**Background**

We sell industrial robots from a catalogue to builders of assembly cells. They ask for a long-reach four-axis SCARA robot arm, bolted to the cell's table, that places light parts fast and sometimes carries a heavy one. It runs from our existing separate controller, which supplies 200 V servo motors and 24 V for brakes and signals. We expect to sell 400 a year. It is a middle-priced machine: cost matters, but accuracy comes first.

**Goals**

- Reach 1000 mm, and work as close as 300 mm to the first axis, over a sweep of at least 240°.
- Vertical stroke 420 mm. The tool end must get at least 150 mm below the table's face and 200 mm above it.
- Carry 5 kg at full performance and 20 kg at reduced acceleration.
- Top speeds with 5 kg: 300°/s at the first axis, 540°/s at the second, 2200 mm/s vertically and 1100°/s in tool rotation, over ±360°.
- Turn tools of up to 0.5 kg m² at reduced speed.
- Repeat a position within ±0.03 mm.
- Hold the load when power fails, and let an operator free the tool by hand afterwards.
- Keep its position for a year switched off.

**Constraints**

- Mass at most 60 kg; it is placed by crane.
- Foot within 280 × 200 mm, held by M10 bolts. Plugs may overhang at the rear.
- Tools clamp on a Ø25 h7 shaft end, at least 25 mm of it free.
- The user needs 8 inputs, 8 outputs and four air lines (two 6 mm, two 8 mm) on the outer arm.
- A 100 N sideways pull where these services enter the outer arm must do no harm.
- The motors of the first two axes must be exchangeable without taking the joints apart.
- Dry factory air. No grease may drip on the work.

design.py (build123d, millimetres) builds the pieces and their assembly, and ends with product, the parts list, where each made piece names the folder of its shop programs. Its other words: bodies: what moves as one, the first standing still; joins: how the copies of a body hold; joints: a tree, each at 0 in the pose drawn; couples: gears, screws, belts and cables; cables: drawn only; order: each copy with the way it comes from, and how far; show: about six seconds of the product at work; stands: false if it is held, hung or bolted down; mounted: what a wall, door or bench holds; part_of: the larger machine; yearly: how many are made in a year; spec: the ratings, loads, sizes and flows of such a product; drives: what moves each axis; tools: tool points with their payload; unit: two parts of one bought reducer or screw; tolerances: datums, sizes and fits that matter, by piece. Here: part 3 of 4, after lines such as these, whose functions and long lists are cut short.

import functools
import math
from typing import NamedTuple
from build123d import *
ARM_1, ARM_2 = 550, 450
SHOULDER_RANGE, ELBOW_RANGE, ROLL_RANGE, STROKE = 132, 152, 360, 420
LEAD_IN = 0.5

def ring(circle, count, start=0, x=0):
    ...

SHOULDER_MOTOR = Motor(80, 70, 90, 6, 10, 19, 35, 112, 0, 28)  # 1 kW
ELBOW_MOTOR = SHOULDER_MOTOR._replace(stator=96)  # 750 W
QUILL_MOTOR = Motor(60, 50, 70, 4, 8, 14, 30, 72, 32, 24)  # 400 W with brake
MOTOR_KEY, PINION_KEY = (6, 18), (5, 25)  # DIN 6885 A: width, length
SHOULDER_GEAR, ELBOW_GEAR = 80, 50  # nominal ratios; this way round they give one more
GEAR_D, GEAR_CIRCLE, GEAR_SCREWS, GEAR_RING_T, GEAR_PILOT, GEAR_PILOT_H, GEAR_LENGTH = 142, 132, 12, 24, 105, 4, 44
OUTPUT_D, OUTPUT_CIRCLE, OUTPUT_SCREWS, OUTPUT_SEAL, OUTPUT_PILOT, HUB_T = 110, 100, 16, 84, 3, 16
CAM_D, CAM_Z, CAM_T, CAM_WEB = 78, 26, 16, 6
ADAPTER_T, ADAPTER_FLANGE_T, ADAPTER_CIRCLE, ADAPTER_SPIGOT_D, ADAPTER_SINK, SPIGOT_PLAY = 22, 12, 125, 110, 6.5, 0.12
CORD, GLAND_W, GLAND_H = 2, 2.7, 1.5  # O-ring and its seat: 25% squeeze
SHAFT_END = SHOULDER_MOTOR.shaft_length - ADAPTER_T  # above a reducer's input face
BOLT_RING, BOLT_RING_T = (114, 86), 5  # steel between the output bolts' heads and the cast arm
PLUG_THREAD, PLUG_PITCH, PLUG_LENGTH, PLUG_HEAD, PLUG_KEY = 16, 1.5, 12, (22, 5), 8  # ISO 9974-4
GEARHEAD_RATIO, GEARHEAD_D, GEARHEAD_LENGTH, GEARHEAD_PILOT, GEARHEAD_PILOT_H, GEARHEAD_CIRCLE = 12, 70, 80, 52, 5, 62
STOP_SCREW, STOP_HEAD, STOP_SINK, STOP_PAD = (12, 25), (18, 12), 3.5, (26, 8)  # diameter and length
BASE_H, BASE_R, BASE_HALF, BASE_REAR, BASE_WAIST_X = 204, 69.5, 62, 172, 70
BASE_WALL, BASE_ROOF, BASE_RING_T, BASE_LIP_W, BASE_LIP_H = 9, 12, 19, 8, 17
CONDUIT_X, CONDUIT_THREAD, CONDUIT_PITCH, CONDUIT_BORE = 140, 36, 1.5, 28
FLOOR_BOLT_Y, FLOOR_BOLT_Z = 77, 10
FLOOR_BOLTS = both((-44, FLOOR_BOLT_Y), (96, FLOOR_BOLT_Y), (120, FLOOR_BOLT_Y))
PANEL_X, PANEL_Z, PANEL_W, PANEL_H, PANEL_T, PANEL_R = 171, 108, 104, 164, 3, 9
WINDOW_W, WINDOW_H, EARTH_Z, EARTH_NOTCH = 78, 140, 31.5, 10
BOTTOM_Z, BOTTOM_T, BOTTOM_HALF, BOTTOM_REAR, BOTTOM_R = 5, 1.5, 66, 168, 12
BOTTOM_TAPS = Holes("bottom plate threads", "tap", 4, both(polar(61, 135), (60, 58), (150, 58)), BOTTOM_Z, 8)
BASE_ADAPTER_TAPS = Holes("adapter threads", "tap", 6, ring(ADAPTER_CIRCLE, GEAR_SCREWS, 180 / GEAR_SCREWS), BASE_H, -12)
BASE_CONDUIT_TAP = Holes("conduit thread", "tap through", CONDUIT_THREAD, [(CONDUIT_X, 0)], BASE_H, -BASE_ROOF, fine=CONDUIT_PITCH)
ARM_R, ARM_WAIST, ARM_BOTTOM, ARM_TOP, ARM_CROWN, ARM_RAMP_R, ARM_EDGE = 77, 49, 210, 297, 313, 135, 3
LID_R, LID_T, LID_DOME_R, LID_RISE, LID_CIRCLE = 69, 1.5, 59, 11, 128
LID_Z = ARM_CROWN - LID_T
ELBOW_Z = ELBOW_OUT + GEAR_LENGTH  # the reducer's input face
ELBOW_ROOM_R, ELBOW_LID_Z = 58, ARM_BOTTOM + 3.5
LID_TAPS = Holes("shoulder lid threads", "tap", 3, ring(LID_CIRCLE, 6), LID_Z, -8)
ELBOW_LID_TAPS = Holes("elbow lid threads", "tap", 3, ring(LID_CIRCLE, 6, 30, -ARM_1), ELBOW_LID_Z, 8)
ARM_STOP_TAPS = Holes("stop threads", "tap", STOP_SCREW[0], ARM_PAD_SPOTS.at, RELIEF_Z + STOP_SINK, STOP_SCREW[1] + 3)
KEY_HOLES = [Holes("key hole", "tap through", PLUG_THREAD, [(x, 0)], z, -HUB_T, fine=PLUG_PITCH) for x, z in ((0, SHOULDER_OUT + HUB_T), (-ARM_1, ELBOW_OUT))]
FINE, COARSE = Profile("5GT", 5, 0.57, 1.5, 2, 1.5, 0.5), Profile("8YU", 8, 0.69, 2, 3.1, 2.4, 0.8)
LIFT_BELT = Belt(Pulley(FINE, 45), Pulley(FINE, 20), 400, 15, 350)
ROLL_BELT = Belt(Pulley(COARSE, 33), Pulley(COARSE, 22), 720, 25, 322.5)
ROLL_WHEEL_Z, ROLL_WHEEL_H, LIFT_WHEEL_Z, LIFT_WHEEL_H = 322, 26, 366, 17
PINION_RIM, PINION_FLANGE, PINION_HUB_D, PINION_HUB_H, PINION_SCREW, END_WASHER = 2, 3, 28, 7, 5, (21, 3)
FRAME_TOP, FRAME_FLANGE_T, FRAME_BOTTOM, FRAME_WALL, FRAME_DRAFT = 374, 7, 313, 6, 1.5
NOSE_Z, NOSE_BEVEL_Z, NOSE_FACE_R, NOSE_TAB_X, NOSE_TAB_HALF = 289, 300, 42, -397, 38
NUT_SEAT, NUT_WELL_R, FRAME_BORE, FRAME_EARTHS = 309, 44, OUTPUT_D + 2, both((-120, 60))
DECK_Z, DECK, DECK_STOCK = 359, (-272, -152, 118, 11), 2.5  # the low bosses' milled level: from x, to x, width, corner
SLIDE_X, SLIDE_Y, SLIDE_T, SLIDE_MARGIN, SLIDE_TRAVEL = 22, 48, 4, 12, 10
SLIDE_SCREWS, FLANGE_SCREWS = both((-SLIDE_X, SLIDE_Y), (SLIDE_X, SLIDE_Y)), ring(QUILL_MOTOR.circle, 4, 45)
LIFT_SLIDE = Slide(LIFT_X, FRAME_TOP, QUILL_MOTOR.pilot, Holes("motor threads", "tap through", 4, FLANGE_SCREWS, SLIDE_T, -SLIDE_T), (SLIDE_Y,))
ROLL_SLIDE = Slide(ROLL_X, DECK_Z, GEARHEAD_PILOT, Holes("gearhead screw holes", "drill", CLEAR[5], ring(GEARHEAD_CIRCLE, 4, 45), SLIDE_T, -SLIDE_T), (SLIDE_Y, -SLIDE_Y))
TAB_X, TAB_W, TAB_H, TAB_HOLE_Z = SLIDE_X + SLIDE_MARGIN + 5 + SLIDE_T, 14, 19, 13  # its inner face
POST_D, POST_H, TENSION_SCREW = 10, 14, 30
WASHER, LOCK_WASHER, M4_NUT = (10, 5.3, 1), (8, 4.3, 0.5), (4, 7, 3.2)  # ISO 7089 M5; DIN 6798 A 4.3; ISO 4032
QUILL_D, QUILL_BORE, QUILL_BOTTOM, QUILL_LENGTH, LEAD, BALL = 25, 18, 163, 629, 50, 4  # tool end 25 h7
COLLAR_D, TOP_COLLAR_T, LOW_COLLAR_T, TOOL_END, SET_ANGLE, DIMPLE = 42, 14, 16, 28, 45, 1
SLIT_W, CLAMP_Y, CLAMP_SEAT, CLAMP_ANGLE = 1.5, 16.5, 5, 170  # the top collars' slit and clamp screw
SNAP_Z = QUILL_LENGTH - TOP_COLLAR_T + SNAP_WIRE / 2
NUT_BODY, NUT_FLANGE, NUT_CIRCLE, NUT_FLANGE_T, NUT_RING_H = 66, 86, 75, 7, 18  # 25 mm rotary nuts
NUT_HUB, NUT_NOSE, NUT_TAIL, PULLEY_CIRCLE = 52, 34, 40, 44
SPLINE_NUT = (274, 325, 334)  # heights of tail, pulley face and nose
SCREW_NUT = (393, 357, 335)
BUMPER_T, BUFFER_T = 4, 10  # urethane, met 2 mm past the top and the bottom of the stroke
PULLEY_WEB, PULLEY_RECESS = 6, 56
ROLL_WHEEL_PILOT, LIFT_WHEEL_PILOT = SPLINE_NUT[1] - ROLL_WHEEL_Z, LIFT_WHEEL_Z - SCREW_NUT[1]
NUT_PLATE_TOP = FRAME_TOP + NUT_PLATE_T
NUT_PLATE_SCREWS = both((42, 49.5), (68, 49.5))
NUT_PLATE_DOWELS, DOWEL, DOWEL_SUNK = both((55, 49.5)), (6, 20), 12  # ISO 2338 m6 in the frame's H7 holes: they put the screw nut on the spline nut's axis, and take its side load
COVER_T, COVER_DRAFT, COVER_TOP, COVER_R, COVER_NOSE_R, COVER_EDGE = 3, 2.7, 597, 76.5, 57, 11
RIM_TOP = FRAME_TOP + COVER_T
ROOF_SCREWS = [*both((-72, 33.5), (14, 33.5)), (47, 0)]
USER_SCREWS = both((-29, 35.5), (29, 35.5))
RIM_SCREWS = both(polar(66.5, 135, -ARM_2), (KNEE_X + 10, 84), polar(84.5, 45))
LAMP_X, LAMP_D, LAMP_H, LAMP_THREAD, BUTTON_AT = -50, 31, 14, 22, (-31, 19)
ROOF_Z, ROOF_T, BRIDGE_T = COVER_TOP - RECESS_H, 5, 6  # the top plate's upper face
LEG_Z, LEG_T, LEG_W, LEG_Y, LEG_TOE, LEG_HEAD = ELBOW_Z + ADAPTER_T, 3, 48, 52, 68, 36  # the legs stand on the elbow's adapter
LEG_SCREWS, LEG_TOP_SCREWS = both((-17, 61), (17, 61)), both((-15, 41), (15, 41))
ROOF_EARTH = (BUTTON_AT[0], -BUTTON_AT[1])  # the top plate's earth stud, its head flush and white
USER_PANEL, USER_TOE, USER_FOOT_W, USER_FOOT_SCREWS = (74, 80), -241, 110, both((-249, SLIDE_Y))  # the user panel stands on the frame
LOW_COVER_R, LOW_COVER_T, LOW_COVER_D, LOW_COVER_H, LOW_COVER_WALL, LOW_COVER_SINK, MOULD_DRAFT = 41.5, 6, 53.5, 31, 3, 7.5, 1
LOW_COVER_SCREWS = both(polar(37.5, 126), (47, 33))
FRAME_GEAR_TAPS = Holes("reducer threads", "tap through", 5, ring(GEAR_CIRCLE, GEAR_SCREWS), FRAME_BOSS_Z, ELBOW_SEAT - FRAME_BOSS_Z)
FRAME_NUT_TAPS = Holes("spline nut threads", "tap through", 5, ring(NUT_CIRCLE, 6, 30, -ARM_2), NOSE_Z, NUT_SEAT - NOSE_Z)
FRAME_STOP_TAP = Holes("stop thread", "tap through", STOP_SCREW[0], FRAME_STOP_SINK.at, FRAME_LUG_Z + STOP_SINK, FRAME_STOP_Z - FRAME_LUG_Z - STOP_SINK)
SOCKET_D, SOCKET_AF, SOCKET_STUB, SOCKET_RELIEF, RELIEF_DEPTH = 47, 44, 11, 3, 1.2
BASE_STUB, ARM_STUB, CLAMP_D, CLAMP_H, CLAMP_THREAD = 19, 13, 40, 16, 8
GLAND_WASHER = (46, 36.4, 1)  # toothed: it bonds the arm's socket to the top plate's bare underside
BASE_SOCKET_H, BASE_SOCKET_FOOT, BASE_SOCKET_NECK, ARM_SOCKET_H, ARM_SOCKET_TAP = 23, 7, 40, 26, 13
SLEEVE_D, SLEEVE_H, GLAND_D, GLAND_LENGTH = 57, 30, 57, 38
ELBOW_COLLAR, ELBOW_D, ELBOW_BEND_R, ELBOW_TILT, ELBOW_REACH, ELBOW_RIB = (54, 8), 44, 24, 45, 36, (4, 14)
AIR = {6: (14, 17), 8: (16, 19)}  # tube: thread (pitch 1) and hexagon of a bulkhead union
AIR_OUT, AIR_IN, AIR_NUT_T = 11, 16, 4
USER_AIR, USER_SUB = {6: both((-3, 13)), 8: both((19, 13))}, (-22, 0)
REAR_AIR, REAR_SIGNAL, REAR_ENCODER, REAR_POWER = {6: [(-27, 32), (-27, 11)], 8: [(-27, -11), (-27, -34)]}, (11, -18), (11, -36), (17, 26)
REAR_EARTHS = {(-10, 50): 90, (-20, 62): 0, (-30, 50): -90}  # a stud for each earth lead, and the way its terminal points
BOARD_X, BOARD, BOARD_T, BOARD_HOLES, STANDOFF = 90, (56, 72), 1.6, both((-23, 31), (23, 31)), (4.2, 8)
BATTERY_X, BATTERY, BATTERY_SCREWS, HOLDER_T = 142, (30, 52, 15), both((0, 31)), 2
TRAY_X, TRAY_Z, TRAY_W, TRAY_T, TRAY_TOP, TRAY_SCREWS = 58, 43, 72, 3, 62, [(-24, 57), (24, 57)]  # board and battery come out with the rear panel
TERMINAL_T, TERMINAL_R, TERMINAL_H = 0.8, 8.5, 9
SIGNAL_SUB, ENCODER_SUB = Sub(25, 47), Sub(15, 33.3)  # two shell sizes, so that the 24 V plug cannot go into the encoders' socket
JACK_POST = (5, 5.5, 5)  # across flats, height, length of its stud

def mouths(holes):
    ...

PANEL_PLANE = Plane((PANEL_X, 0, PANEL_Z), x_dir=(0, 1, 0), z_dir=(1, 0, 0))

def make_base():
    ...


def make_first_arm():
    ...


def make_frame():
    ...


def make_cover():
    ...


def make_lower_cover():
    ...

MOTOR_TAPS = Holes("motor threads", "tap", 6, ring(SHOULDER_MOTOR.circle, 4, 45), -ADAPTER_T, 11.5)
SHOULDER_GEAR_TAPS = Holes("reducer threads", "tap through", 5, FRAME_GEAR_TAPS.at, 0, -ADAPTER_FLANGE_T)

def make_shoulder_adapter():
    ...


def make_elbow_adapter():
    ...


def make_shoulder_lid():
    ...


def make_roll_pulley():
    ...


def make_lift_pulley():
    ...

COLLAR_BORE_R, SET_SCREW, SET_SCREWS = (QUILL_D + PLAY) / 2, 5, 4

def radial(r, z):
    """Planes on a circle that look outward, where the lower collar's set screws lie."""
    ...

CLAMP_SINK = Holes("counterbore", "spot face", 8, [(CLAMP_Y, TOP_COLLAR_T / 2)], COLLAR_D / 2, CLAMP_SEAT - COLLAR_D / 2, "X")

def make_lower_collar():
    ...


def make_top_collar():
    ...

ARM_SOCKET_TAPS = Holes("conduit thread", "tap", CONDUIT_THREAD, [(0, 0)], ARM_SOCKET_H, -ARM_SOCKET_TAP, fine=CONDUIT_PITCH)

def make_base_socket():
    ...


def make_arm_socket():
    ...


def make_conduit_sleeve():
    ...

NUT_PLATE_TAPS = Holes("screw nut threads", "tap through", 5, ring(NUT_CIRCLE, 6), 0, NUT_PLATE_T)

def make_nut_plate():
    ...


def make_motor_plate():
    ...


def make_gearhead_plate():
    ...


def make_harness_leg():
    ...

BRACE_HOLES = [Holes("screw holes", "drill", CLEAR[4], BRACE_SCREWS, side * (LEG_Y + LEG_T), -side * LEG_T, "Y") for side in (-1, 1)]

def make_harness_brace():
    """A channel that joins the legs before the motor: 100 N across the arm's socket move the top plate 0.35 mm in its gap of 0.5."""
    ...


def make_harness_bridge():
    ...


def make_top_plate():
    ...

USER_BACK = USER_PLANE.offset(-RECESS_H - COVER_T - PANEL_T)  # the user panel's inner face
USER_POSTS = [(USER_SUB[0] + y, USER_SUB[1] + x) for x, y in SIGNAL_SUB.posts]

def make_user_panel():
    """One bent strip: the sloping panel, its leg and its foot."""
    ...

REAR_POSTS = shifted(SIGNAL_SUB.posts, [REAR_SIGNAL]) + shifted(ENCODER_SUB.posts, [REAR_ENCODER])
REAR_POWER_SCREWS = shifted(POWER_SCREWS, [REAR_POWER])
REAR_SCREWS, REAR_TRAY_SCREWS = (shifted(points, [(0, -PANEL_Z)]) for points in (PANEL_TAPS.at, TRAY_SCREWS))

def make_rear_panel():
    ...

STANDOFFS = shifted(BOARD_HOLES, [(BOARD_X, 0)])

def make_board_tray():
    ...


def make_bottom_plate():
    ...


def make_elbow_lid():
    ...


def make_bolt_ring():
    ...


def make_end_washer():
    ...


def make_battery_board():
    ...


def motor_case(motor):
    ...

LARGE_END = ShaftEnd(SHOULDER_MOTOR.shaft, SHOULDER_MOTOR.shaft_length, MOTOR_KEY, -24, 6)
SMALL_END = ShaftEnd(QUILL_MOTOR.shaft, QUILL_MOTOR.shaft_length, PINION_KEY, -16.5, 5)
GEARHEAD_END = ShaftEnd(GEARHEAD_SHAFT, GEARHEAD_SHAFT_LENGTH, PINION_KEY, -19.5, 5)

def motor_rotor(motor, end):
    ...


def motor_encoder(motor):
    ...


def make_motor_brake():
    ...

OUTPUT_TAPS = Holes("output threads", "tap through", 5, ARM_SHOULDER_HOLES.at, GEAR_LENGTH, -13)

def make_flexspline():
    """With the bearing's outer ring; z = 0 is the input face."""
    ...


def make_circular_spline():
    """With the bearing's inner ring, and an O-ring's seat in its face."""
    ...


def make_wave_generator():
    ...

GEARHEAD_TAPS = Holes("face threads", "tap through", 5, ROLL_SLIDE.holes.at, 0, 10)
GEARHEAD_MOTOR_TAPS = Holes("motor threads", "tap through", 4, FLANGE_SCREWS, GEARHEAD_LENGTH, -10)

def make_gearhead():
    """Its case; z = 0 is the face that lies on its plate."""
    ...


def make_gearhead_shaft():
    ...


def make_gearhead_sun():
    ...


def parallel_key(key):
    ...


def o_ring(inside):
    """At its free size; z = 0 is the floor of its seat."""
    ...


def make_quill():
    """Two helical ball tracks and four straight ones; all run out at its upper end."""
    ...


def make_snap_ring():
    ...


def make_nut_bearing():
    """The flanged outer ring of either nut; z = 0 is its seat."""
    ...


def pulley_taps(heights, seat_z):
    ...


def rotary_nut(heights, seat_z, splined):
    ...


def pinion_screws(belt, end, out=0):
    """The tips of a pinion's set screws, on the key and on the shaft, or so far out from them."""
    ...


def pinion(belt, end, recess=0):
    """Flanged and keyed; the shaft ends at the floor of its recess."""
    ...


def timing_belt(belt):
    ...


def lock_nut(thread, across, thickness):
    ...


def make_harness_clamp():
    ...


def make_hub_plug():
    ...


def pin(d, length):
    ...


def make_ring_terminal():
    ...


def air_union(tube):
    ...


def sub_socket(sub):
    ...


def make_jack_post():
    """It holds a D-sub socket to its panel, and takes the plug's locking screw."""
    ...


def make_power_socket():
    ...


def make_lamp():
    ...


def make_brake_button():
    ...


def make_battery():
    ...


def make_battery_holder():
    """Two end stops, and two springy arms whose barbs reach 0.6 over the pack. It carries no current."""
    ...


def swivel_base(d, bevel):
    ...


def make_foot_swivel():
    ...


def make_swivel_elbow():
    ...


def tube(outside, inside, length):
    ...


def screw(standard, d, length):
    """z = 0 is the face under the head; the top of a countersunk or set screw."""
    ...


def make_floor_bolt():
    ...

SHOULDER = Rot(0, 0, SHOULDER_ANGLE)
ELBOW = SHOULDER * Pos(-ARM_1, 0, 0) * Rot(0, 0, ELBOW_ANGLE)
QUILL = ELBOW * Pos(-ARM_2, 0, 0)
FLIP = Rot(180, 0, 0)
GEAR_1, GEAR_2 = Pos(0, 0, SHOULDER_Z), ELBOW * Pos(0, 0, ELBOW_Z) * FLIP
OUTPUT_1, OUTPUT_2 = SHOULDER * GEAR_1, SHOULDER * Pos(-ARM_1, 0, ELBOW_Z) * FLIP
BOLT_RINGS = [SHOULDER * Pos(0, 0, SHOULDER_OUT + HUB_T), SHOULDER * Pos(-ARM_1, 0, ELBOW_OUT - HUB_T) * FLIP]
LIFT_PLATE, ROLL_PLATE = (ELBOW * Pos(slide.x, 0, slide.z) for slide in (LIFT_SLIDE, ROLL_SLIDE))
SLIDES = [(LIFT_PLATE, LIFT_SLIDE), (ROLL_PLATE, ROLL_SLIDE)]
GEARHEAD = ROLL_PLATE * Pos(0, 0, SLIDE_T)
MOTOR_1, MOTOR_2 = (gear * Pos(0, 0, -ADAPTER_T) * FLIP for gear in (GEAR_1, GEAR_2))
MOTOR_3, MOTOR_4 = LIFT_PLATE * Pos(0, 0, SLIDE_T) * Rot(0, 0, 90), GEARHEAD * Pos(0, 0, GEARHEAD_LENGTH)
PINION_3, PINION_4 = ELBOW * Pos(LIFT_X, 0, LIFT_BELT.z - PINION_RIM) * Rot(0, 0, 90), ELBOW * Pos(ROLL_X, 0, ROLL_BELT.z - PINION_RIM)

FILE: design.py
PINION_RECESS = DECK_Z + SLIDE_T - GEARHEAD_END.length - (ROLL_BELT.z - PINION_RIM)
KEYED = [(MOTOR_3, SMALL_END), (GEARHEAD, GEARHEAD_END), (MOTOR_4, SMALL_END)]
END_WASHERS = [place * Pos(0, 0, -end.length) * FLIP for place, end in KEYED[:2]]
ROLL_PULLEY, LIFT_PULLEY = QUILL * Pos(0, 0, ROLL_WHEEL_Z), QUILL * Pos(0, 0, LIFT_WHEEL_Z) * FLIP
QUILL_END = QUILL * Pos(0, 0, QUILL_BOTTOM)
TOP_COLLARS = [QUILL_END * Pos(0, 0, QUILL_LENGTH - k * TOP_COLLAR_T) * Rot(0, 0, CLAMP_ANGLE) for k in (2, 1)]
LEGS = [ELBOW * Pos(0, 0, LEG_Z) * Rot(0, 0, a) for a in (0, 180)]
ROOF = ELBOW * Pos(0, 0, ROOF_Z)
USER = ELBOW * USER_BACK.offset(PANEL_T).location  # the user panel's outer face
REAR = PANEL_PLANE.offset(PANEL_T).location  # the rear panel's outer face
BOARD_PLACE, HOLDER_PLACE = Pos(BOARD_X, 0, TRAY_Z + STANDOFF[1]), Pos(BATTERY_X, 0, TRAY_Z + TRAY_T)
CONDUIT_FOOT = Pos(CONDUIT_X, 0, BASE_H)
GLAND_Z = BASE_H + BASE_SOCKET_H + SLEEVE_H
FOOT_SWIVEL = Pos(CONDUIT_X, 0, GLAND_Z)
CHORD = ELBOW.position - Vector(CONDUIT_X, 0, 0)  # the conduit arches over this line
SWIVEL_BASE = ROOF * Pos(0, 0, ARM_SOCKET_H)
SWIVEL = Pos(SWIVEL_BASE.position) * Rot(0, 0, math.degrees(math.atan2(-CHORD.Y, -CHORD.X)))

SIGNAL_SOCKETS = [USER * Pos(*USER_SUB) * Rot(0, 0, 90), REAR * Pos(*REAR_SIGNAL)]
UNIONS = {tube: [USER * Pos(*p) for p in USER_AIR[tube]] + [REAR * Pos(*p) for p in REAR_AIR[tube]] for tube in AIR}
CLAMPS = [CONDUIT_FOOT * Pos(0, 0, -BASE_ROOF), ROOF * Pos(0, 0, -ROOF_T - GLAND_WASHER[2])]

# Each earth lead has a stud of its own: toothed washer, nut, terminal, toothed washer, nut. z runs inward from the wall.
EARTH_STUDS = [PANEL_PLANE.location * Pos(0, EARTH_Z - PANEL_Z), *(REAR * Pos(*p) for p in REAR_EARTHS), ROOF * Pos(*ROOF_EARTH)]
STUDS = [stud * Pos(0, 0, -wall) * FLIP for stud, wall in zip(EARTH_STUDS, (6, PANEL_T, PANEL_T, PANEL_T, ROOF_T))]
TERMINAL_Z = LOCK_WASHER[2] + M4_NUT[2]
FRAME_TERMINALS = [ELBOW * Pos(x, y, FRAME_TOP) * Rot(0, 0, math.copysign(40, -y)) for x, y in FRAME_EARTHS]  # each under a screw of its own
TERMINALS = [stud * Pos(0, 0, TERMINAL_Z) * Rot(0, 0, a) for stud, a in zip(STUDS, (0, *REAR_EARTHS.values(), 135))] + FRAME_TERMINALS
EARTH_WASHERS = [stud * Pos(0, 0, z) for stud in STUDS for z in (0, TERMINAL_Z + TERMINAL_T)] + [place * Pos(0, 0, TERMINAL_T) for place in FRAME_TERMINALS]
EARTH_NUTS = [washer * Pos(0, 0, LOCK_WASHER[2]) for washer in EARTH_WASHERS[:-2]]


def sites(place, points, z, under=False):
    return [place * Pos(x, y, z) * (FLIP if under else Location()) for x, y in points]


def washer_sites(z):
    return [site for place, slide in SLIDES for site in sites(place, slide.washers, z)]


def post_sites(z):
    return [site for place, slide in SLIDES for site in sites(place, slide.posts, z)]


def tension_sites(x):
    """On the line of each tension screw."""
    return [place * Plane((x, y, TAB_HOLE_Z), x_dir=(0, 0, 1), z_dir=(1, 0, 0)).location for place, slide in SLIDES for y in slide.tabs]


STOPS = sites(SHOULDER, ARM_STOP_TAPS.at, ARM_STOP_TAPS.face, True) + sites(ELBOW, FRAME_STOP_TAP.at, FRAME_STOP_TAP.face, True)
JACK_POSTS = sites(USER, USER_POSTS, 1) + sites(REAR, REAR_POSTS, 1)
HERE = Location()
# Cap screws are class 12.9. All threads in metal get medium thread locker, except where they hold plastic, or have a toothed washer or a lock nut.
SCREWS = {  # name: standard, thread, length, body, places
    "Bottom plate screw": ("ISO7380", 4, 8, "base", sites(HERE, BOTTOM_TAPS.at, BOTTOM_Z - BOTTOM_T, True)),
    "Board screw": ("ISO7380", 3, 6, "base", sites(BOARD_PLACE, BOARD_HOLES, BOARD_T)),
    "Battery screw": ("ISO7380", 3, 5, "base", sites(HOLDER_PLACE, BATTERY_SCREWS, HOLDER_T)),
    "Tray screw": ("ISO7380", 3, 6, "base", sites(REAR, REAR_TRAY_SCREWS, 0)),
    "Rear panel screw": ("ISO7380", 4, 8, "base", sites(REAR, REAR_SCREWS, 0)),
    "Power socket screw": ("ISO7380", 3, 8, "base", sites(REAR, REAR_POWER_SCREWS, 4)),
    "Base earth stud": ("ISO7380", 4, 16, "base", EARTH_STUDS[:1]),
    "Panel earth stud": ("ISO7380", 4, 16, "base", EARTH_STUDS[1:4]),
    "Roof earth stud": ("ISO10642", 4, 16, "second arm", EARTH_STUDS[4:]),
    "Arm earth screw": ("ISO7380", 4, 10, "second arm", [washer * Pos(0, 0, LOCK_WASHER[2]) for washer in EARTH_WASHERS[-2:]]),
    "Shoulder motor screw": ("ISO4762", 6, 20, "base", sites(MOTOR_1, MOTOR_TAPS.at, SHOULDER_MOTOR.flange)),
    "Shoulder adapter screw": ("ISO4762", 6, 16, "base", sites(GEAR_1, BASE_ADAPTER_TAPS.at, -ADAPTER_SINK)),
    "Shoulder reducer screw": ("ISO4762", 5, 35, "base", sites(GEAR_1, SHOULDER_GEAR_TAPS.at, GEAR_RING_T)),
    "Shoulder cam screw": ("ISO4762", 6, 16, "shoulder rotor", sites(GEAR_1, [(0, 0)], SHAFT_END + CAM_WEB)),
    "Shoulder output bolt": ("ISO4762", 5, 30, "first arm", sites(BOLT_RINGS[0], OUTPUT_TAPS.at, BOLT_RING_T)),
    "Shoulder lid screw": ("ISO7380", 3, 8, "first arm", sites(SHOULDER, LID_TAPS.at, ARM_CROWN)),
    "Arm stop": ("ISO4762", *STOP_SCREW, "first arm", STOPS[:2]),
    "Elbow stop": ("ISO4762", *STOP_SCREW, "second arm", STOPS[2:]),
    "Elbow output bolt": ("ISO4762", 5, 30, "first arm", sites(BOLT_RINGS[1], OUTPUT_TAPS.at, BOLT_RING_T)),
    "Elbow lid screw": ("ISO7380", 3, 8, "first arm", sites(SHOULDER, ELBOW_LID_TAPS.at, ELBOW_LID_Z - LID_T, True)),
    "Elbow reducer screw": ("ISO4762", 5, 55, "second arm", sites(ELBOW, FRAME_GEAR_TAPS.at, ELBOW_Z + ADAPTER_T)),
    "Elbow motor screw": ("ISO4762", 6, 20, "second arm", sites(MOTOR_2, MOTOR_TAPS.at, ELBOW_MOTOR.flange)),
    "Elbow cam screw": ("ISO4762", 6, 16, "elbow rotor", sites(GEAR_2, [(0, 0)], SHAFT_END + CAM_WEB)),
    "Spline nut screw": ("ISO7380", 5, 16, "second arm", sites(ELBOW, FRAME_NUT_TAPS.at, NUT_SEAT + NUT_FLANGE_T)),  # low heads under the roll belt's edge
    "Screw nut screw": ("ISO4762", 5, 16, "second arm", sites(QUILL, NUT_PLATE_TAPS.at, NUT_PLATE_TOP + NUT_FLANGE_T)),
    "Nut plate screw": ("ISO4762", 5, 25, "second arm", sites(QUILL, NUT_PLATE_SCREWS, NUT_PLATE_TOP)),
    "Roll pulley screw": ("ISO4762", 5, 16, "spline nut", sites(ROLL_PULLEY, ring(PULLEY_CIRCLE, 6), ROLL_WHEEL_PILOT + PULLEY_WEB)),
    "Lift pulley screw": ("ISO4762", 5, 16, "screw nut", sites(LIFT_PULLEY, ring(PULLEY_CIRCLE, 6), LIFT_WHEEL_PILOT + PULLEY_WEB)),
    "Plate screw": ("ISO4762", 5, 16, "second arm", washer_sites(SLIDE_T + WASHER[2])),
    "Post screw": ("ISO4762", 5, 30, "second arm", post_sites(SLIDE_T + POST_H)),
    "Tension screw": ("ISO4026", 4, TENSION_SCREW, "second arm", tension_sites(SLIDE_X + POST_D / 2 + TENSION_SCREW)),
    "Lift motor screw": ("ISO4762", 4, 12, "second arm", sites(MOTOR_3, FLANGE_SCREWS, QUILL_MOTOR.flange)),
    "Roll motor screw": ("ISO4762", 4, 16, "second arm", sites(MOTOR_4, FLANGE_SCREWS, QUILL_MOTOR.flange)),
    "Gearhead screw": ("ISO4762", 5, 12, "second arm", sites(ROLL_PLATE, GEARHEAD_TAPS.at, 0, True)),
    "Lift pinion screw": ("ISO4026", 4, PINION_SCREW, "lift rotor", [PINION_3 * p.location for p in pinion_screws(LIFT_BELT, SMALL_END, PINION_SCREW)]),
    "Roll pinion screw": ("ISO4026", 4, PINION_SCREW, "gearhead", [PINION_4 * p.location for p in pinion_screws(ROLL_BELT, GEARHEAD_END, PINION_SCREW)]),
    "Lift end screw": ("ISO7380", 5, 12, "lift rotor", sites(END_WASHERS[0], [(0, 0)], END_WASHER[1])),
    "Roll end screw": ("ISO7380", 5, 12, "gearhead", sites(END_WASHERS[1], [(0, 0)], END_WASHER[1])),
    "Leg screw": ("ISO4762", 5, 12, "second arm", sites(ELBOW, LEG_SCREWS, LEG_Z + LEG_T)),
    "Brace screw": ("ISO10642", 4, 8, "second arm", [LEGS[0] * mouth.location * FLIP for holes in BRACE_HOLES for mouth in mouths(holes)]),
    "Bridge screw": ("ISO7380", 4, 8, "second arm", sites(ROOF, LEG_TOP_SCREWS, -ROOF_T - BRIDGE_T - LEG_T, True)),
    "Roof screw": ("ISO7380", 4, 10, "second arm", sites(ROOF, ROOF_SCREWS, 0)),
    "User foot screw": ("ISO4762", 5, 12, "second arm", sites(ELBOW, USER_FOOT_SCREWS, DECK_Z + PANEL_T)),
    "User panel screw": ("ISO7380", 3, 10, "second arm", sites(USER, USER_SCREWS, COVER_T)),
    "Rim screw": ("ISO10642", 3, 10, "second arm", sites(ELBOW, RIM_SCREWS, RIM_TOP)),
    "Lower cover screw": ("ISO4762", 3, 8, "second arm", sites(QUILL, LOW_COVER_SCREWS, NOSE_Z - LOW_COVER_WALL, True)),
    "Lower collar screw": ("ISO4026", SET_SCREW, 10, "quill", [QUILL_END * p.location for p in radial(QUILL_D / 2 - DIMPLE + 10, TOOL_END + LOW_COLLAR_T / 2)]),
    "Top collar screw": ("ISO4762", 4, 16, "quill", [collar * Pos(CLAMP_SEAT, *CLAMP_SINK.at[0]) * Rot(0, 90, 0) for collar in TOP_COLLARS]),
}


def screws(name):
    standard, d, length, _, places = SCREWS[name]
    return [place * screw(standard, d, length) for place in places]


if __name__ == "__main__":
    top_collar, leg, bolt_ring, end_washer, nut_bearing = make_top_collar(), make_harness_leg(), make_bolt_ring(), make_end_washer(), make_nut_bearing()
    flexspline, circular_spline, wave_generator = make_flexspline(), make_circular_spline(), make_wave_generator()
    motor_key, pinion_key, brake = parallel_key(MOTOR_KEY), parallel_key(PINION_KEY), make_motor_brake()
    signal_socket, jack_post, stop_pad = sub_socket(SIGNAL_SUB), make_jack_post(), tube(STOP_PAD[0], STOP_HEAD[0], STOP_PAD[1])
    post, washer, lock_washer = tube(POST_D, WASHER[1], POST_H), tube(*WASHER), tube(*LOCK_WASHER)
    nut, terminal, clamp = lock_nut(*M4_NUT), make_ring_terminal(), make_harness_clamp()
    hub_plug, dowel = make_hub_plug(), pin(*DOWEL)
    small_case, small_rotor, small_encoder = motor_case(QUILL_MOTOR), motor_rotor(QUILL_MOTOR, SMALL_END), motor_encoder(QUILL_MOTOR)
    unions, union_nuts = {d: air_union(d) for d in AIR}, {d: lock_nut(*AIR[d], AIR_NUT_T) for d in AIR}
    assembly = Compound(children=[
        HERE * make_base(),  # Base-1
        *[place * make_floor_bolt() for place in sites(HERE, FLOOR_BOLTS, FLOOR_BOLT_Z)],  # Floor bolt
        Pos(0, 0, BOTTOM_Z - BOTTOM_T) * make_bottom_plate(),  # Bottom plate-1
        HERE * make_board_tray(),  # Board tray-1
        *[place * tube(STANDOFF[0], 3, STANDOFF[1]) for place in sites(HERE, STANDOFFS, TRAY_Z)],  # Standoff
        BOARD_PLACE * make_battery_board(),  # Battery board-1
        HOLDER_PLACE * make_battery_holder(),  # Battery holder-1
        HOLDER_PLACE * Pos(0, 0, HOLDER_T) * make_battery(),  # Battery-1
        *[place * lock_washer for place in EARTH_WASHERS],  # Earth washer
        *[place * nut for place in EARTH_NUTS],  # Earth nut
        *[place * terminal for place in TERMINALS],  # Earth terminal
        *[place * clamp for place in CLAMPS],  # Harness clamp
        PANEL_PLANE.location * make_rear_panel(),  # Rear panel-1
        REAR * Pos(*REAR_POWER) * make_power_socket(),  # Power socket-1
        *[place * signal_socket for place in SIGNAL_SOCKETS],  # Signal socket
        REAR * Pos(*REAR_ENCODER) * sub_socket(ENCODER_SUB),  # Encoder socket-1
        *[place * jack_post for place in JACK_POSTS],  # Jack post
        *[place * unions[6] for place in UNIONS[6]],  # Air union 6
        *[place * unions[8] for place in UNIONS[8]],  # Air union 8
        *[place * Pos(0, 0, -PANEL_T - AIR_NUT_T) * union_nuts[6] for place in UNIONS[6]],  # Union nut 6
        *[place * Pos(0, 0, -PANEL_T - AIR_NUT_T) * union_nuts[8] for place in UNIONS[8]],  # Union nut 8
        CONDUIT_FOOT * make_base_socket(),  # Base socket-1
        CONDUIT_FOOT * Pos(0, 0, BASE_SOCKET_H) * make_conduit_sleeve(),  # Conduit sleeve-1
        FOOT_SWIVEL * swivel_base(GLAND_D - 1, LEAD_IN),  # Foot swivel base-1
        FOOT_SWIVEL * make_foot_swivel(),  # Foot swivel-1
        GEAR_1 * make_shoulder_adapter(),  # Shoulder adapter-1
        MOTOR_1 * motor_case(SHOULDER_MOTOR),  # Shoulder motor-1
        MOTOR_1 * motor_rotor(SHOULDER_MOTOR, LARGE_END),  # Shoulder rotor-1
        MOTOR_1 * motor_encoder(SHOULDER_MOTOR),  # Shoulder encoder-1
        *[motor * LARGE_END.keyway.location * motor_key for motor in (MOTOR_1, MOTOR_2)],  # Motor key
        *[gear * Pos(0, 0, -ADAPTER_T) * o_ring(SHOULDER_MOTOR.pilot) for gear in (GEAR_1, GEAR_2)],  # Motor seal
        *[gear * Pos(0, 0, -GLAND_H) * o_ring(GEAR_PILOT) for gear in (GEAR_1, GEAR_2)],  # Reducer seal
        *[output * Pos(0, 0, GEAR_LENGTH - GLAND_H) * o_ring(OUTPUT_SEAL) for output in (OUTPUT_1, OUTPUT_2)],  # Output seal
        GEAR_1 * wave_generator,  # Shoulder wave generator-1
        GEAR_1 * flexspline,  # Shoulder flexspline-1
        OUTPUT_1 * circular_spline,  # Shoulder circular spline-1
        SHOULDER * make_first_arm(),  # First arm-1
        *[place * bolt_ring for place in BOLT_RINGS],  # Bolt ring
        *[place * hub_plug for place in BOLT_RINGS],  # Hub plug
        *[place * Pos(0, 0, STOP_HEAD[1] - STOP_PAD[1]) * stop_pad for place in STOPS],  # Stop pad
        SHOULDER * Pos(0, 0, LID_Z) * make_shoulder_lid(),  # Shoulder lid-1
        SHOULDER * Pos(-ARM_1, 0, ELBOW_LID_Z - LID_T) * make_elbow_lid(),  # Elbow lid-1
        OUTPUT_2 * circular_spline,  # Elbow circular spline-1
        GEAR_2 * flexspline,  # Elbow flexspline-1
        GEAR_2 * wave_generator,  # Elbow wave generator-1
        GEAR_2 * make_elbow_adapter(),  # Elbow adapter-1
        MOTOR_2 * motor_case(ELBOW_MOTOR),  # Elbow motor-1
        MOTOR_2 * motor_rotor(ELBOW_MOTOR, LARGE_END),  # Elbow rotor-1
        MOTOR_2 * motor_encoder(ELBOW_MOTOR),  # Elbow encoder-1
        ELBOW * make_frame(),  # Frame-1
        *[QUILL * Pos(0, 0, z) * Rot(0, 0, a) * nut_bearing for z, a in ((NUT_SEAT, 30), (NUT_PLATE_TOP, 0))],  # Nut bearing
        QUILL * Pos(0, 0, NUT_SEAT) * rotary_nut(SPLINE_NUT, NUT_SEAT, True),  # Spline nut-1
        QUILL * Pos(0, 0, NUT_PLATE_TOP) * rotary_nut(SCREW_NUT, NUT_PLATE_TOP, False),  # Screw nut-1
        QUILL_END * make_quill(),  # Quill-1
        QUILL * Pos(0, 0, SPLINE_NUT[0] - BUMPER_T) * tube(NUT_TAIL, QUILL_D + 2, BUMPER_T),  # Bumper-1
        QUILL * Pos(0, 0, SCREW_NUT[0]) * tube(NUT_TAIL, QUILL_D + 2, BUFFER_T),  # Buffer-1
        QUILL_END * Pos(0, 0, TOOL_END) * make_lower_collar(),  # Lower collar-1
        *[place * top_collar for place in TOP_COLLARS],  # Top collar
        QUILL_END * Pos(0, 0, SNAP_Z) * make_snap_ring(),  # Snap ring-1
        QUILL * Pos(0, 0, FRAME_TOP) * make_nut_plate(),  # Nut plate-1
        *[place * dowel for place in sites(QUILL, NUT_PLATE_DOWELS, FRAME_TOP - DOWEL_SUNK)],  # Nut plate dowel
        ROLL_PULLEY * make_roll_pulley(),  # Roll pulley-1
        LIFT_PULLEY * make_lift_pulley(),  # Lift pulley-1
        QUILL * Pos(0, 0, ROLL_BELT.z) * timing_belt(ROLL_BELT),  # Roll belt-1
        QUILL * Pos(0, 0, LIFT_BELT.z) * timing_belt(LIFT_BELT),  # Lift belt-1
        LIFT_PLATE * make_motor_plate(),  # Motor plate-1
        ROLL_PLATE * make_gearhead_plate(),  # Gearhead plate-1
        GEARHEAD * make_gearhead(),  # Gearhead-1
        GEARHEAD * make_gearhead_shaft(),  # Gearhead shaft-1
        GEARHEAD * make_gearhead_sun(),  # Gearhead sun-1
        *[place * end.keyway.location * pinion_key for place, end in KEYED],  # Pinion key
        *[place * end_washer for place in END_WASHERS],  # End washer
        *[place * post for place in post_sites(SLIDE_T)],  # Tension post
        *[place * nut for place in tension_sites(TAB_X + SLIDE_T)],  # Tension nut
        *[place * washer for place in washer_sites(SLIDE_T)],  # Plate washer
        MOTOR_3 * small_case,  # Lift motor-1
        MOTOR_3 * small_rotor,  # Lift rotor-1
        MOTOR_3 * brake,  # Lift brake-1
        MOTOR_3 * small_encoder,  # Lift encoder-1
        PINION_3 * pinion(LIFT_BELT, SMALL_END),  # Lift pinion-1
        MOTOR_4 * small_case,  # Roll motor-1
        MOTOR_4 * small_rotor,  # Roll rotor-1
        MOTOR_4 * brake,  # Roll brake-1
        MOTOR_4 * small_encoder,  # Roll encoder-1
        PINION_4 * pinion(ROLL_BELT, GEARHEAD_END, PINION_RECESS),  # Roll pinion-1
        *[place * leg for place in LEGS],  # Harness leg
        LEGS[0] * make_harness_brace(),  # Harness brace-1
        ROOF * Pos(0, 0, -ROOF_T - BRIDGE_T) * make_harness_bridge(),  # Harness bridge-1
        ROOF * Pos(0, 0, -ROOF_T) * make_top_plate(),  # Top plate-1
        ROOF * make_arm_socket(),  # Arm socket-1
        CLAMPS[1] * tube(*GLAND_WASHER),  # Gland washer-1
        ROOF * Pos(LAMP_X, 0) * make_lamp(),  # Lamp-1
        ROOF * Pos(LAMP_X, 0, -ROOF_T - 5) * lock_nut(LAMP_THREAD, 27, 5),  # Lamp nut-1
        ROOF * Pos(*BUTTON_AT) * make_brake_button(),  # Brake button-1
        SWIVEL_BASE * swivel_base(ELBOW_COLLAR[0], 2),  # Swivel base-1
        SWIVEL * make_swivel_elbow(),  # Swivel elbow-1
        ELBOW * make_cover(),  # Cover-1
        ELBOW * make_user_panel(),  # User panel-1
        QUILL * Pos(0, 0, NOSE_Z) * make_lower_cover(),  # Lower cover-1
        *screws("Bottom plate screw"),  # Bottom plate screw
        *screws("Board screw"),  # Board screw
        *screws("Battery screw"),  # Battery screw
        *screws("Tray screw"),  # Tray screw
        *screws("Rear panel screw"),  # Rear panel screw
        *screws("Power socket screw"),  # Power socket screw
        *screws("Base earth stud"),  # Base earth stud
        *screws("Panel earth stud"),  # Panel earth stud
        *screws("Roof earth stud"),  # Roof earth stud
        *screws("Arm earth screw"),  # Arm earth screw
        *screws("Shoulder motor screw"),  # Shoulder motor screw
        *screws("Shoulder adapter screw"),  # Shoulder adapter screw
        *screws("Shoulder reducer screw"),  # Shoulder reducer screw
        *screws("Shoulder cam screw"),  # Shoulder cam screw
        *screws("Shoulder output bolt"),  # Shoulder output bolt
        *screws("Shoulder lid screw"),  # Shoulder lid screw
        *screws("Arm stop"),  # Arm stop
        *screws("Elbow stop"),  # Elbow stop
        *screws("Elbow output bolt"),  # Elbow output bolt
        *screws("Elbow lid screw"),  # Elbow lid screw
        *screws("Elbow reducer screw"),  # Elbow reducer screw
        *screws("Elbow motor screw"),  # Elbow motor screw
        *screws("Elbow cam screw"),  # Elbow cam screw
        *screws("Spline nut screw"),  # Spline nut screw
        *screws("Screw nut screw"),  # Screw nut screw
        *screws("Nut plate screw"),  # Nut plate screw
        *screws("Roll pulley screw"),  # Roll pulley screw
        *screws("Lift pulley screw"),  # Lift pulley screw
        *screws("Plate screw"),  # Plate screw
        *screws("Post screw"),  # Post screw
        *screws("Tension screw"),  # Tension screw
        *screws("Lift motor screw"),  # Lift motor screw
        *screws("Roll motor screw"),  # Roll motor screw
        *screws("Gearhead screw"),  # Gearhead screw
        *screws("Lift pinion screw"),  # Lift pinion screw
        *screws("Roll pinion screw"),  # Roll pinion screw
        *screws("Lift end screw"),  # Lift end screw
        *screws("Roll end screw"),  # Roll end screw
        *screws("Leg screw"),  # Leg screw
        *screws("Brace screw"),  # Brace screw
        *screws("Bridge screw"),  # Bridge screw
        *screws("Roof screw"),  # Roof screw
        *screws("User foot screw"),  # User foot screw
        *screws("User panel screw"),  # User panel screw
        *screws("Rim screw"),  # Rim screw
        *screws("Lower cover screw"),  # Lower cover screw
        *screws("Lower collar screw"),  # Lower collar screw
        *screws("Top collar screw"),  # Top collar screw
    ])


# ================================================================ product
def all_of(name, count=None):
    return [f"{name}-{k + 1}" for k in range(count or len(SCREWS[name][4]))]


def one(*names):
    return [f"{name}-1" for name in names]


def point(place, x=0, y=0, z=0):
    return [round(v, 3) for v in (place * Pos(x, y, z)).position]


def way(place, x=0, y=0, z=1):
    return [round(v, 6) for v in (place * Pos(x, y, z)).position - place.position]


def thread(male, d, pitch, start, end):
    return {"male": male, "d": d, "pitch": pitch, "from": list(start), "to": list(end)}


def axial(male, d, pitch, z0, z1):
    return thread(male, d, pitch, (0, 0, z0), (0, 0, z1))


def tapped(holes):
    return [thread(False, holes.d, holes.pitch, (x, y, holes.face), (x, y, holes.face + holes.depth)) for x, y in holes.at]


def made(name, material, finish, **more):
    return {name: {"folder": name.lower().replace(" ", "_"), "material": material, "finish": finish, **more}}


def bought(name, what, finish, grams, material="steel", **more):
    return {name: {"bought": what, "finish": finish, "material": material, "grams": grams, **more}}


def servo(axis, what, motor, end, grams):
    parts = bought(f"{axis} motor", what, "black paint", grams[0]) | bought(f"{axis} rotor", what, "steel", grams[1], threads=tapped(end.tap))
    parts |= bought(f"{axis} encoder", what, "dark red plastic", 120, "PBT-GF30")
    return parts | (bought(f"{axis} brake", what, "dark grey paint", 450) if motor.brake else {})


def reducer(axis, ratio):
    what = f"strain wave reducer, hat type, size 32, {ratio}:1, with crossed-roller output bearing (580 N m) and lip seal"
    parts = bought(f"{axis} flexspline", what, "blackened steel", 1350) | bought(f"{axis} wave generator", what, "steel", 550)
    return parts | bought(f"{axis} circular spline", what, "steel", 1200, threads=tapped(OUTPUT_TAPS))


def bought_pinion(axis, belt, end, grams):
    threads = [thread(False, 4, 0.7, p.origin + p.z_dir * 0.3, p.origin + p.z_dir * (PINION_HUB_D / 2 - math.hypot(p.origin.X, p.origin.Y))) for p in pinion_screws(belt, end)]
    return bought(f"{axis} pinion", f"flanged steel timing pulley {belt.pinion.profile.name}, {belt.pinion.teeth} teeth, bore {end.d} with keyway", "blackened steel", grams, threads=threads)


WHITE, BLUE, ALUMINIUM, SHEET = "#f4f5f7 paint", "#1c3c9c paint", "aluminium 6061-T6", "steel DC01"
BALL_SCREW = "ball screw spline 25 x 50, hollow, with rotary nuts on angular-contact bearings"
PLANETARY = f"planetary gearbox {GEARHEAD_RATIO}:1, two stages, {GEARHEAD_D} mm, 45 N m, 3 arcmin, for a 60 mm servo motor"
SWIVEL_FITTING, FOOT_FITTING = "swivel conduit elbow 45 degrees M36x1.5", "straight swivel conduit fitting M36x1.5"
socket_male = functools.partial(axial, True, CONDUIT_THREAD, CONDUIT_PITCH)

PIECES = {
    **made("Base", "cast iron", WHITE, threads=[*tapped(BASE_CONDUIT_TAP), thread(False, 4, 0.7, EARTH_STUDS[0].position, STUDS[0].position)]),
    **made("Bottom plate", SHEET, "zinc steel"),
    **made("Rear panel", SHEET, WHITE),
    **made("Board tray", SHEET, "zinc steel"),
    **made("Battery board", "FR4", "green"),

    **made("Base socket", "free-cutting steel 11SMnPb30", "nickel", threads=[socket_male(-SOCKET_RELIEF, -BASE_STUB), socket_male(BASE_SOCKET_H + SOCKET_RELIEF, BASE_SOCKET_H + SOCKET_STUB)]),
    **made("Conduit sleeve", ALUMINIUM, "aluminium", threads=[axial(False, CONDUIT_THREAD, CONDUIT_PITCH, SLEEVE_H, 0)]),
    **made("Shoulder adapter", ALUMINIUM, "aluminium"),
    **made("First arm", "aluminium A356", WHITE, threads=tapped(KEY_HOLES[0]) + tapped(KEY_HOLES[1])),
    **made("Bolt ring", "steel S690QL", "zinc steel"),
    **made("Shoulder lid", "aluminium 5052-H32", WHITE),
    **made("Elbow lid", SHEET, WHITE),
    **made("Elbow adapter", ALUMINIUM, "aluminium"),
    **made("Frame", "aluminium A356", BLUE),
    **made("Nut plate", ALUMINIUM, "aluminium"),
    **made("Roll pulley", ALUMINIUM, "aluminium"),
    **made("Lift pulley", ALUMINIUM, "aluminium"),
    **made("End washer", "mild steel S235", "zinc steel"),
    **made("Gearhead plate", "mild steel S235", "zinc steel"),
    **made("Motor plate", "mild steel S235", "zinc steel"),
    **made("Lower collar", ALUMINIUM, "aluminium"),
    **made("Top collar", ALUMINIUM, "aluminium"),
    **made("Harness leg", SHEET, "zinc steel"),
    **made("Harness brace", SHEET, "zinc steel"),
    **made("Harness bridge", "aluminium 5052-H32", "aluminium"),
    **made("Top plate", "aluminium 5052-H32", WHITE),
    **made("Arm socket", "free-cutting steel 11SMnPb30", "nickel", threads=[socket_male(-SOCKET_RELIEF, -ARM_STUB), *tapped(ARM_SOCKET_TAPS)]),
    **made("Cover", "ABS", "#f6f6f9 plastic"),
    **made("User panel", SHEET, "zinc steel"),
    **made("Lower cover", "ABS", "#28349c plastic"),
    **servo("Shoulder", "AC servo motor 200 V 1000 W 3.18 N m, 80 mm, with oil seal and 23-bit multi-turn absolute encoder", SHOULDER_MOTOR, LARGE_END, (2200, 800)),
    **servo("Elbow", "AC servo motor 200 V 750 W 2.39 N m, 80 mm, with oil seal and 23-bit multi-turn absolute encoder", ELBOW_MOTOR, LARGE_END, (1700, 650)),
    **servo("Lift", "AC servo motor 200 V 400 W 1.27 N m, 60 mm, with 24 V spring brake 1.9 N m and multi-turn absolute encoder (axis 3)", QUILL_MOTOR, SMALL_END, (800, 330)),
    **servo("Roll", "AC servo motor 200 V 400 W 1.27 N m, 60 mm, with 24 V spring brake 1.9 N m and multi-turn absolute encoder (axis 4)", QUILL_MOTOR, SMALL_END, (800, 330)),
    **reducer("Shoulder", SHOULDER_GEAR),
    **reducer("Elbow", ELBOW_GEAR),
    **bought("Gearhead", PLANETARY, "aluminium", 800, threads=tapped(GEARHEAD_TAPS) + tapped(GEARHEAD_MOTOR_TAPS)),
    **bought("Gearhead shaft", PLANETARY, "steel", 380, threads=tapped(GEARHEAD_END.tap)),
    **bought("Gearhead sun", PLANETARY, "steel", 220),
    **bought("Quill", BALL_SCREW, "steel", 1100),
    **bought("Nut bearing", BALL_SCREW, "steel", 300),
    **bought("Spline nut", BALL_SCREW, "steel", 500, threads=tapped(pulley_taps(SPLINE_NUT, NUT_SEAT))),
    **bought("Screw nut", BALL_SCREW, "steel", 480, threads=tapped(pulley_taps(SCREW_NUT, NUT_PLATE_TOP))),
    **bought_pinion("Lift", LIFT_BELT, SMALL_END, 110),
    **bought_pinion("Roll", ROLL_BELT, GEARHEAD_END, 450),
    **bought("Lift belt", f"timing belt {LIFT_BELT.length}-{FINE.name}-{LIFT_BELT.width}", "black rubber", 24, "rubber"),
    **bought("Roll belt", f"timing belt {ROLL_BELT.length}-{COARSE.name}-{ROLL_BELT.width}", "black rubber", 95, "rubber"),
    **bought("Motor key", "parallel key DIN 6885 A 6 x 6 x 18", "steel", 5),
    **bought("Pinion key", "parallel key DIN 6885 A 5 x 5 x 25", "steel", 5),
    **bought("Snap ring", "round wire snap ring DIN 7993 A 25", "blackened steel", 2, "spring steel"),
    **bought("Bumper", f"urethane rubber washer {NUT_TAIL} x {QUILL_D + 2} x {BUMPER_T}, Shore A 90", "black rubber", 3, "rubber"),
    **bought("Buffer", f"urethane rubber washer {NUT_TAIL} x {QUILL_D + 2} x {BUFFER_T}, Shore A 90", "black rubber", 8, "rubber"),
    **bought("Stop pad", f"urethane rubber sleeve {STOP_PAD[0]} x {STOP_HEAD[0]} x {STOP_PAD[1]}, Shore A 90", "black rubber", 3, "rubber"),
    **bought("Floor bolt", "hold-down bolt M10 with socket head, length to suit the table", "steel", 28, hosted=True, threads=[axial(True, 10, 1.5, -1, -FLOOR_BOLT_Z)]),
    **bought("Tension post", f"steel spacer sleeve {POST_D} x {POST_H} for M5", "zinc steel", 6),
    **bought("Motor seal", "O-ring 70 x 2 NBR", "black rubber", 1, "rubber NBR"),
    **bought("Reducer seal", "O-ring 105 x 2 NBR", "black rubber", 1, "rubber NBR"),
    **bought("Output seal", "O-ring 84 x 2 NBR", "black rubber", 1, "rubber NBR"),
    **bought("Battery", "lithium battery pack 3.6 V 5 Ah, primary, two AA cells with PTC fuse, lead and keyed plug", "black plastic", 45, "ABS"),
    **bought("Battery holder", "snap-in clip for the battery pack, without contacts", "black plastic", 6, "ABS"),
    **bought("Earth terminal", "crimp ring terminal M4, angled", "nickel", 1, "brass"),
    **bought("Power socket", "keyed motor power socket, 28 poles 250 V 20 A", "dark grey paint", 110, "aluminium"),
    **bought("Signal socket", "D-sub socket, 25 poles", "nickel", 14),
    **bought("Encoder socket", "D-sub socket, 15 poles", "nickel", 10),
    **bought("Jack post", "female screwlock M3 for D-sub sockets", "nickel", 1, "brass", threads=[axial(True, 3, 0.5, 0, -JACK_POST[2]), axial(False, 3, 0.5, JACK_POST[1], 1)]),
    **bought("Earth washer", "toothed lock washer DIN 6798 A 4.3", "zinc steel", 0.2, "spring steel"),
    **{k: v for d, (m, _) in AIR.items() for k, v in bought(f"Air union {d}", f"push-in bulkhead union for {d} mm tube", "nickel", 3 * d, "brass", threads=[axial(True, m, 1, 0, -AIR_IN)]).items()},
    **{k: v for d, (m, _) in AIR.items() for k, v in bought(f"Union nut {d}", f"lock nut M{m}x1", "nickel", 4, "brass", threads=[axial(False, m, 1, 0, AIR_NUT_T)]).items()},
    **bought("Foot swivel base", FOOT_FITTING, "black plastic", 20, "PA6", threads=[socket_male(0, -SOCKET_STUB)]),
    **bought("Foot swivel", FOOT_FITTING, "black plastic", 45, "PA6"),
    **bought("Swivel base", SWIVEL_FITTING, "black plastic", 20, "PA6", threads=[socket_male(0, -SOCKET_STUB)]),
    **bought("Swivel elbow", SWIVEL_FITTING, "black plastic", 75, "PA6"),
    **bought("Harness clamp", "strain-relief gland nut M36x1.5 with split rubber insert for a bundle", "nickel", 45, "brass", threads=[axial(False, CONDUIT_THREAD, CONDUIT_PITCH, 0, -CLAMP_THREAD)]),
    **bought("Gland washer", "toothed earthing washer for an M36 gland", "zinc steel", 5, "spring steel"),
    **bought("Hub plug", f"screw plug ISO 9974-4 M{PLUG_THREAD}x{PLUG_PITCH} with hexagon socket and captive NBR seal", "zinc steel", 28, threads=[axial(True, PLUG_THREAD, PLUG_PITCH, 0, -PLUG_LENGTH)]),
    **bought("Lamp", "LED pilot lamp 22 mm, 24 V 20 mA, orange dome", "#f07818 plastic", 18, "PC", threads=[axial(True, LAMP_THREAD, 1, 0, -24)]),
    **bought("Lamp nut", "lock nut M22x1", "nickel", 8, "brass", threads=[axial(False, LAMP_THREAD, 1, 0, 5)]),
    **bought("Brake button", "push button switch 8 mm, 24 V 1 A, momentary", "nickel", 5, "brass", threads=[axial(True, 8, 0.75, 0, -16)]),
    "Standoff": {"bought": "STANDOFF M3x8"},
    "Nut plate dowel": {"bought": f"ISO2338 {DOWEL[0]}x{DOWEL[1]}"},
    "Plate washer": {"bought": "ISO7089 M5"},
    "Tension nut": {"bought": "ISO4032 M4"},
    "Earth nut": {"bought": "ISO4032 M4"},
    **{name: {"bought": f"{standard} M{d}x{length}", "finish": "steel"} for name, (standard, d, length, _, _) in SCREWS.items()},
}
PIECES["Rim screw"]["finish"] = PIECES["Roof earth stud"]["finish"] = WHITE

PLATE_WASHERS, TENSIONERS = len(washer_sites(0)), len(post_sites(0))
BODIES = {
    "base": [],
    "shoulder rotor": one("Shoulder rotor", "Shoulder wave generator", "Motor key"),
    "first arm": [
        *one("First arm", "Shoulder circular spline", "Elbow circular spline", "Shoulder lid", "Elbow lid"),
        *(copy for name in ("Bolt ring", "Hub plug", "Output seal", "Stop pad") for copy in all_of(name, 2))],
    "second arm": [
        *one("Frame", "Elbow flexspline", "Elbow adapter", "Elbow motor", "Elbow encoder", "Nut plate", "Roll belt", "Lift belt", "Motor plate", "Gearhead plate"),
        *one("Gearhead", "Lift motor", "Lift brake", "Lift encoder", "Roll motor", "Roll brake", "Roll encoder", "Harness bridge", "Top plate", "Arm socket"),
        *one("Lamp", "Lamp nut", "Brake button", "Swivel base", "Cover", "User panel", "Signal socket", "Lower cover", "Harness brace", "Gland washer"),
        *(copy for name in ("Nut bearing", "Nut plate dowel", "Harness leg", "Jack post") for copy in all_of(name, 2)),
        *all_of("Tension post", TENSIONERS), *all_of("Tension nut", TENSIONERS),
        *(copy for name in ("Air union", "Union nut") for d in AIR for copy in all_of(f"{name} {d}", 2)),
        *all_of("Plate washer", PLATE_WASHERS), "Motor seal-2", "Reducer seal-2", "Stop pad-3", "Harness clamp-2",
        *all_of("Earth terminal", 7)[4:], *all_of("Earth washer", 12)[8:], *all_of("Earth nut", 10)[8:]],
    "elbow rotor": [*one("Elbow rotor", "Elbow wave generator"), "Motor key-2"],
    "spline nut": one("Spline nut", "Roll pulley", "Bumper"),
    "quill": [*one("Quill", "Lower collar", "Snap ring"), *all_of("Top collar", 2)],
    "screw nut": one("Screw nut", "Lift pulley", "Buffer"),
    "lift rotor": one("Lift rotor", "Lift pinion", "Pinion key", "End washer"),
    "gearhead": [*one("Gearhead shaft", "Roll pinion"), "Pinion key-2", "End washer-2"],
    "roll rotor": [*one("Roll rotor", "Gearhead sun"), "Pinion key-3"],
    "conduit foot": one("Foot swivel"),
    "conduit elbow": one("Swivel elbow"),
}
for name, row in SCREWS.items():
    BODIES[row[3]] += all_of(name)


def joint(name, on, moves, place, z, kind="hinge", **more):
    return {"name": name, "type": kind, "on": on, "moves": moves, "at": point(place, z=z), "axis": [0, 0, 1], **more}


# ---------------------------------------------------------------- order of assembly
ABOVE, BELOW = [0, 0, 1], [0, 0, -1]
FLOOR_BOLT_COPIES = all_of("Floor bolt", len(FLOOR_BOLTS))


def put(copies, source=ABOVE, travel=60):
    return {"put": copies, "from": source, "travel": travel}


def drive_in(name, first=0, last=None):
    """Screws, each along its own axis."""
    _, _, length, _, places = SCREWS[name]
    rows = list(zip(all_of(name), map(way, places)))[first:last]
    return [put([copy for copy, w in rows if w == source], list(source), length + 5) for source in dict.fromkeys(tuple(w) for _, w in rows) for source in [list(source)]]


def group(name, steps, source=ABOVE, travel=200):
    return [{"group": name, "steps": steps}, put([f"@{name}"], source, travel)]


def fit_unions(place, first):
    copies = lambda name: [f"{name} {d}-{k}" for d in AIR for k in (first, first + 1)]
    return [put(copies("Air union"), way(place), 30), put(copies("Union nut"), way(place, z=-1), 30)]


def fit_key(copy, shaft):
    return put([copy], way(shaft, 1, 0, 0), 10)


def fit_adapter(axis, k, motor):
    """On the bench: the motor of shoulder or elbow with its key and its adapter."""
    steps = [put(one(f"{axis} motor", f"{axis} rotor", f"{axis} encoder")), fit_key(f"Motor key-{k}", motor)]
    return [*steps, put([f"Motor seal-{k}"], way(motor, z=-1)), put(one(f"{axis} adapter"), way(motor, z=-1)), *drive_in(f"{axis} motor screw")]


def fit_cam(axis, k, gear):
    return [put(one(f"{axis} wave generator"), way(gear)), *drive_in(f"{axis} cam screw"), put([f"Output seal-{k}"], way(gear))]


def small_motor(axis):
    return one(f"{axis} motor", f"{axis} rotor", f"{axis} brake", f"{axis} encoder")


def fit_pinion(axis, k, shift):
    """On the bench: the pinion on its key, and the belt, shifted to where it is wider than the flange, hung over it."""
    steps = [fit_key(f"Pinion key-{k}", KEYED[k - 1][0]), put(one(f"{axis} pinion"), BELOW), put([f"End washer-{k}"], BELOW)]
    return [*steps, *drive_in(f"{axis} end screw"), *drive_in(f"{axis} pinion screw"), {"put": one(f"{axis} belt"), "path": [way(ELBOW, shift, 0, 0), [0, 0, -40]]}]


def fit_slide(slide, after=None):
    """The plate's screws, left loose until its belt is taut. Its copies are numbered after those of the other plate."""
    washer, post = (len(after.washers), len(after.posts)) if after else (0, 0)
    washers, posts = washer + len(slide.washers), post + len(slide.posts)
    spacers = put([*all_of("Plate washer", washers)[washer:], *all_of("Tension post", posts)[post:]])
    return [spacers, *drive_in("Plate screw", washer, washers), *drive_in("Post screw", post, posts)]


def fit_tensioner(k):
    """Its screw bears on the post and draws the plate along its slots; then the plate's screws and the lock nut are tightened."""
    steps = [put([f"Tension screw-{k}"]), put([f"Tension nut-{k}"], way(ELBOW, -1, 0, 0), TENSION_SCREW)]
    return group(f"tensioner {k}", steps, way(ELBOW, 1, 0, 0), TENSION_SCREW)


def fit_earth(k, **way_in):
    copies = [f"Earth washer-{2 * k - 1}", f"Earth nut-{2 * k - 1}", f"Earth terminal-{k}", f"Earth washer-{2 * k}", f"Earth nut-{2 * k}"]
    return [{"put": [copy], **way_in} for copy in copies]


ORDER = [
    put(one("Base")), *drive_in("Base earth stud"), *fit_earth(1, path=[[-25, 0, 0], [0, 0, -2 * EARTH_Z]]),
    *group("shoulder drive", fit_adapter("Shoulder", 1, MOTOR_1)), *drive_in("Shoulder adapter screw"),
    put(one("Reducer seal")), put(one("Shoulder flexspline", "Shoulder circular spline")), *drive_in("Shoulder reducer screw"), *fit_cam("Shoulder", 1, GEAR_1),
    *group("first arm", [put(one("First arm")), *drive_in("Arm stop"), put(all_of("Stop pad", 2), BELOW)], travel=120),
    put(one("Bolt ring")), *drive_in("Shoulder output bolt"), put(one("Hub plug")), put(one("Shoulder lid")), *drive_in("Shoulder lid screw"),
    *group("elbow", [
        put(one("Frame")), put(all_of("Nut plate dowel", 2)), *drive_in("Elbow stop"), put(["Stop pad-3"], BELOW), put(one("Elbow flexspline", "Elbow circular spline"), travel=120), put(["Reducer seal-2"]),
        *group("elbow drive", fit_adapter("Elbow", 2, MOTOR_2)), *drive_in("Elbow reducer screw"), *fit_cam("Elbow", 2, GEAR_2)]),
    put(["Bolt ring-2"], BELOW, 80), *drive_in("Elbow output bolt"), put(["Hub plug-2"], BELOW, 80), put(one("Elbow lid"), BELOW), *drive_in("Elbow lid screw"),
    put(one("Nut bearing", "Spline nut"), travel=120), *drive_in("Spline nut screw"), put(one("Roll pulley")), *drive_in("Roll pulley screw"), put(one("Bumper"), BELOW),
    # The wheels have no flanges: the roll belt is lowered over its wheel, and the lift wheel into its belt.
    *group("roll drive", [
        put(one("Gearhead", "Gearhead shaft", "Gearhead sun")), put(one("Gearhead plate"), BELOW), *drive_in("Gearhead screw"),
        *group("roll motor", [put(small_motor("Roll")), fit_key("Pinion key-3", MOTOR_4)]), *drive_in("Roll motor screw"), *fit_pinion("Roll", 2, 120)]),
    *fit_slide(ROLL_SLIDE, after=LIFT_SLIDE),
    *group("lift drive", [put(one("Motor plate")), put(small_motor("Lift")), *drive_in("Lift motor screw"), *fit_pinion("Lift", 1, 60)]), *fit_slide(LIFT_SLIDE),
    # The screw nut never leaves the quill; the spline nut holds its balls. The plate drops onto its two dowels, which line up the nuts.
    *group("quill", [
        put(["Quill-1", "Screw nut-1", "Nut bearing-2"]), put(one("Nut plate"), BELOW, 250), *drive_in("Screw nut screw"),
        put(one("Lift pulley"), BELOW, 250), *drive_in("Lift pulley screw"), put(one("Buffer"), travel=STROKE)], travel=300),
    *drive_in("Nut plate screw"), *(step for k in range(TENSIONERS) for step in fit_tensioner(k + 1)),
    put(["Earth terminal-6", "Earth terminal-7"]), put(["Earth washer-11", "Earth washer-12"]), *drive_in("Arm earth screw"),
    *group("user panel", [put(one("User panel")), *fit_unions(USER, 1), put(one("Signal socket"), way(USER), 20), put(all_of("Jack post", 2), way(USER), 20)], travel=250),
    *drive_in("User foot screw"),
    # The harness comes drawn through its conduit and the fittings at the arm's end. It is plugged in while the arm is open, and the cover is threaded on
    # over the conduit's free foot. No lead ends on the cover: for service it slides back up the conduit.
    *group("harness head", [
        put(one("Harness bridge")), put(all_of("Harness leg", 2), BELOW), *drive_in("Bridge screw"),
        put(one("Top plate")), *drive_in("Roof screw"), *drive_in("Roof earth stud"), *fit_earth(5, **{"from": BELOW, "travel": 30}),
        put(one("Arm socket")), put(one("Gland washer"), BELOW), put(["Harness clamp-2"], BELOW), put(one("Lamp")), put(one("Lamp nut"), BELOW), put(one("Brake button")),
        put(one("Swivel base", "Swivel elbow")), put(one("Harness brace"), way(ELBOW, -1, 0, 0)), *drive_in("Brace screw")], travel=250),
    *drive_in("Leg screw"),
    {"put": one("Cover"), "path": [[0, 0, 35], way(ELBOW, 4, -9, 0), [0, 0, STROKE]]}, *drive_in("Rim screw"), *drive_in("User panel screw"),
    put(one("Lower cover"), BELOW, 130), *drive_in("Lower cover screw"), put(one("Lower collar"), BELOW), *drive_in("Lower collar screw"),
    put(["Top collar-1"]), put(one("Snap ring"), travel=20), put(["Top collar-2"]), *drive_in("Top collar screw"),
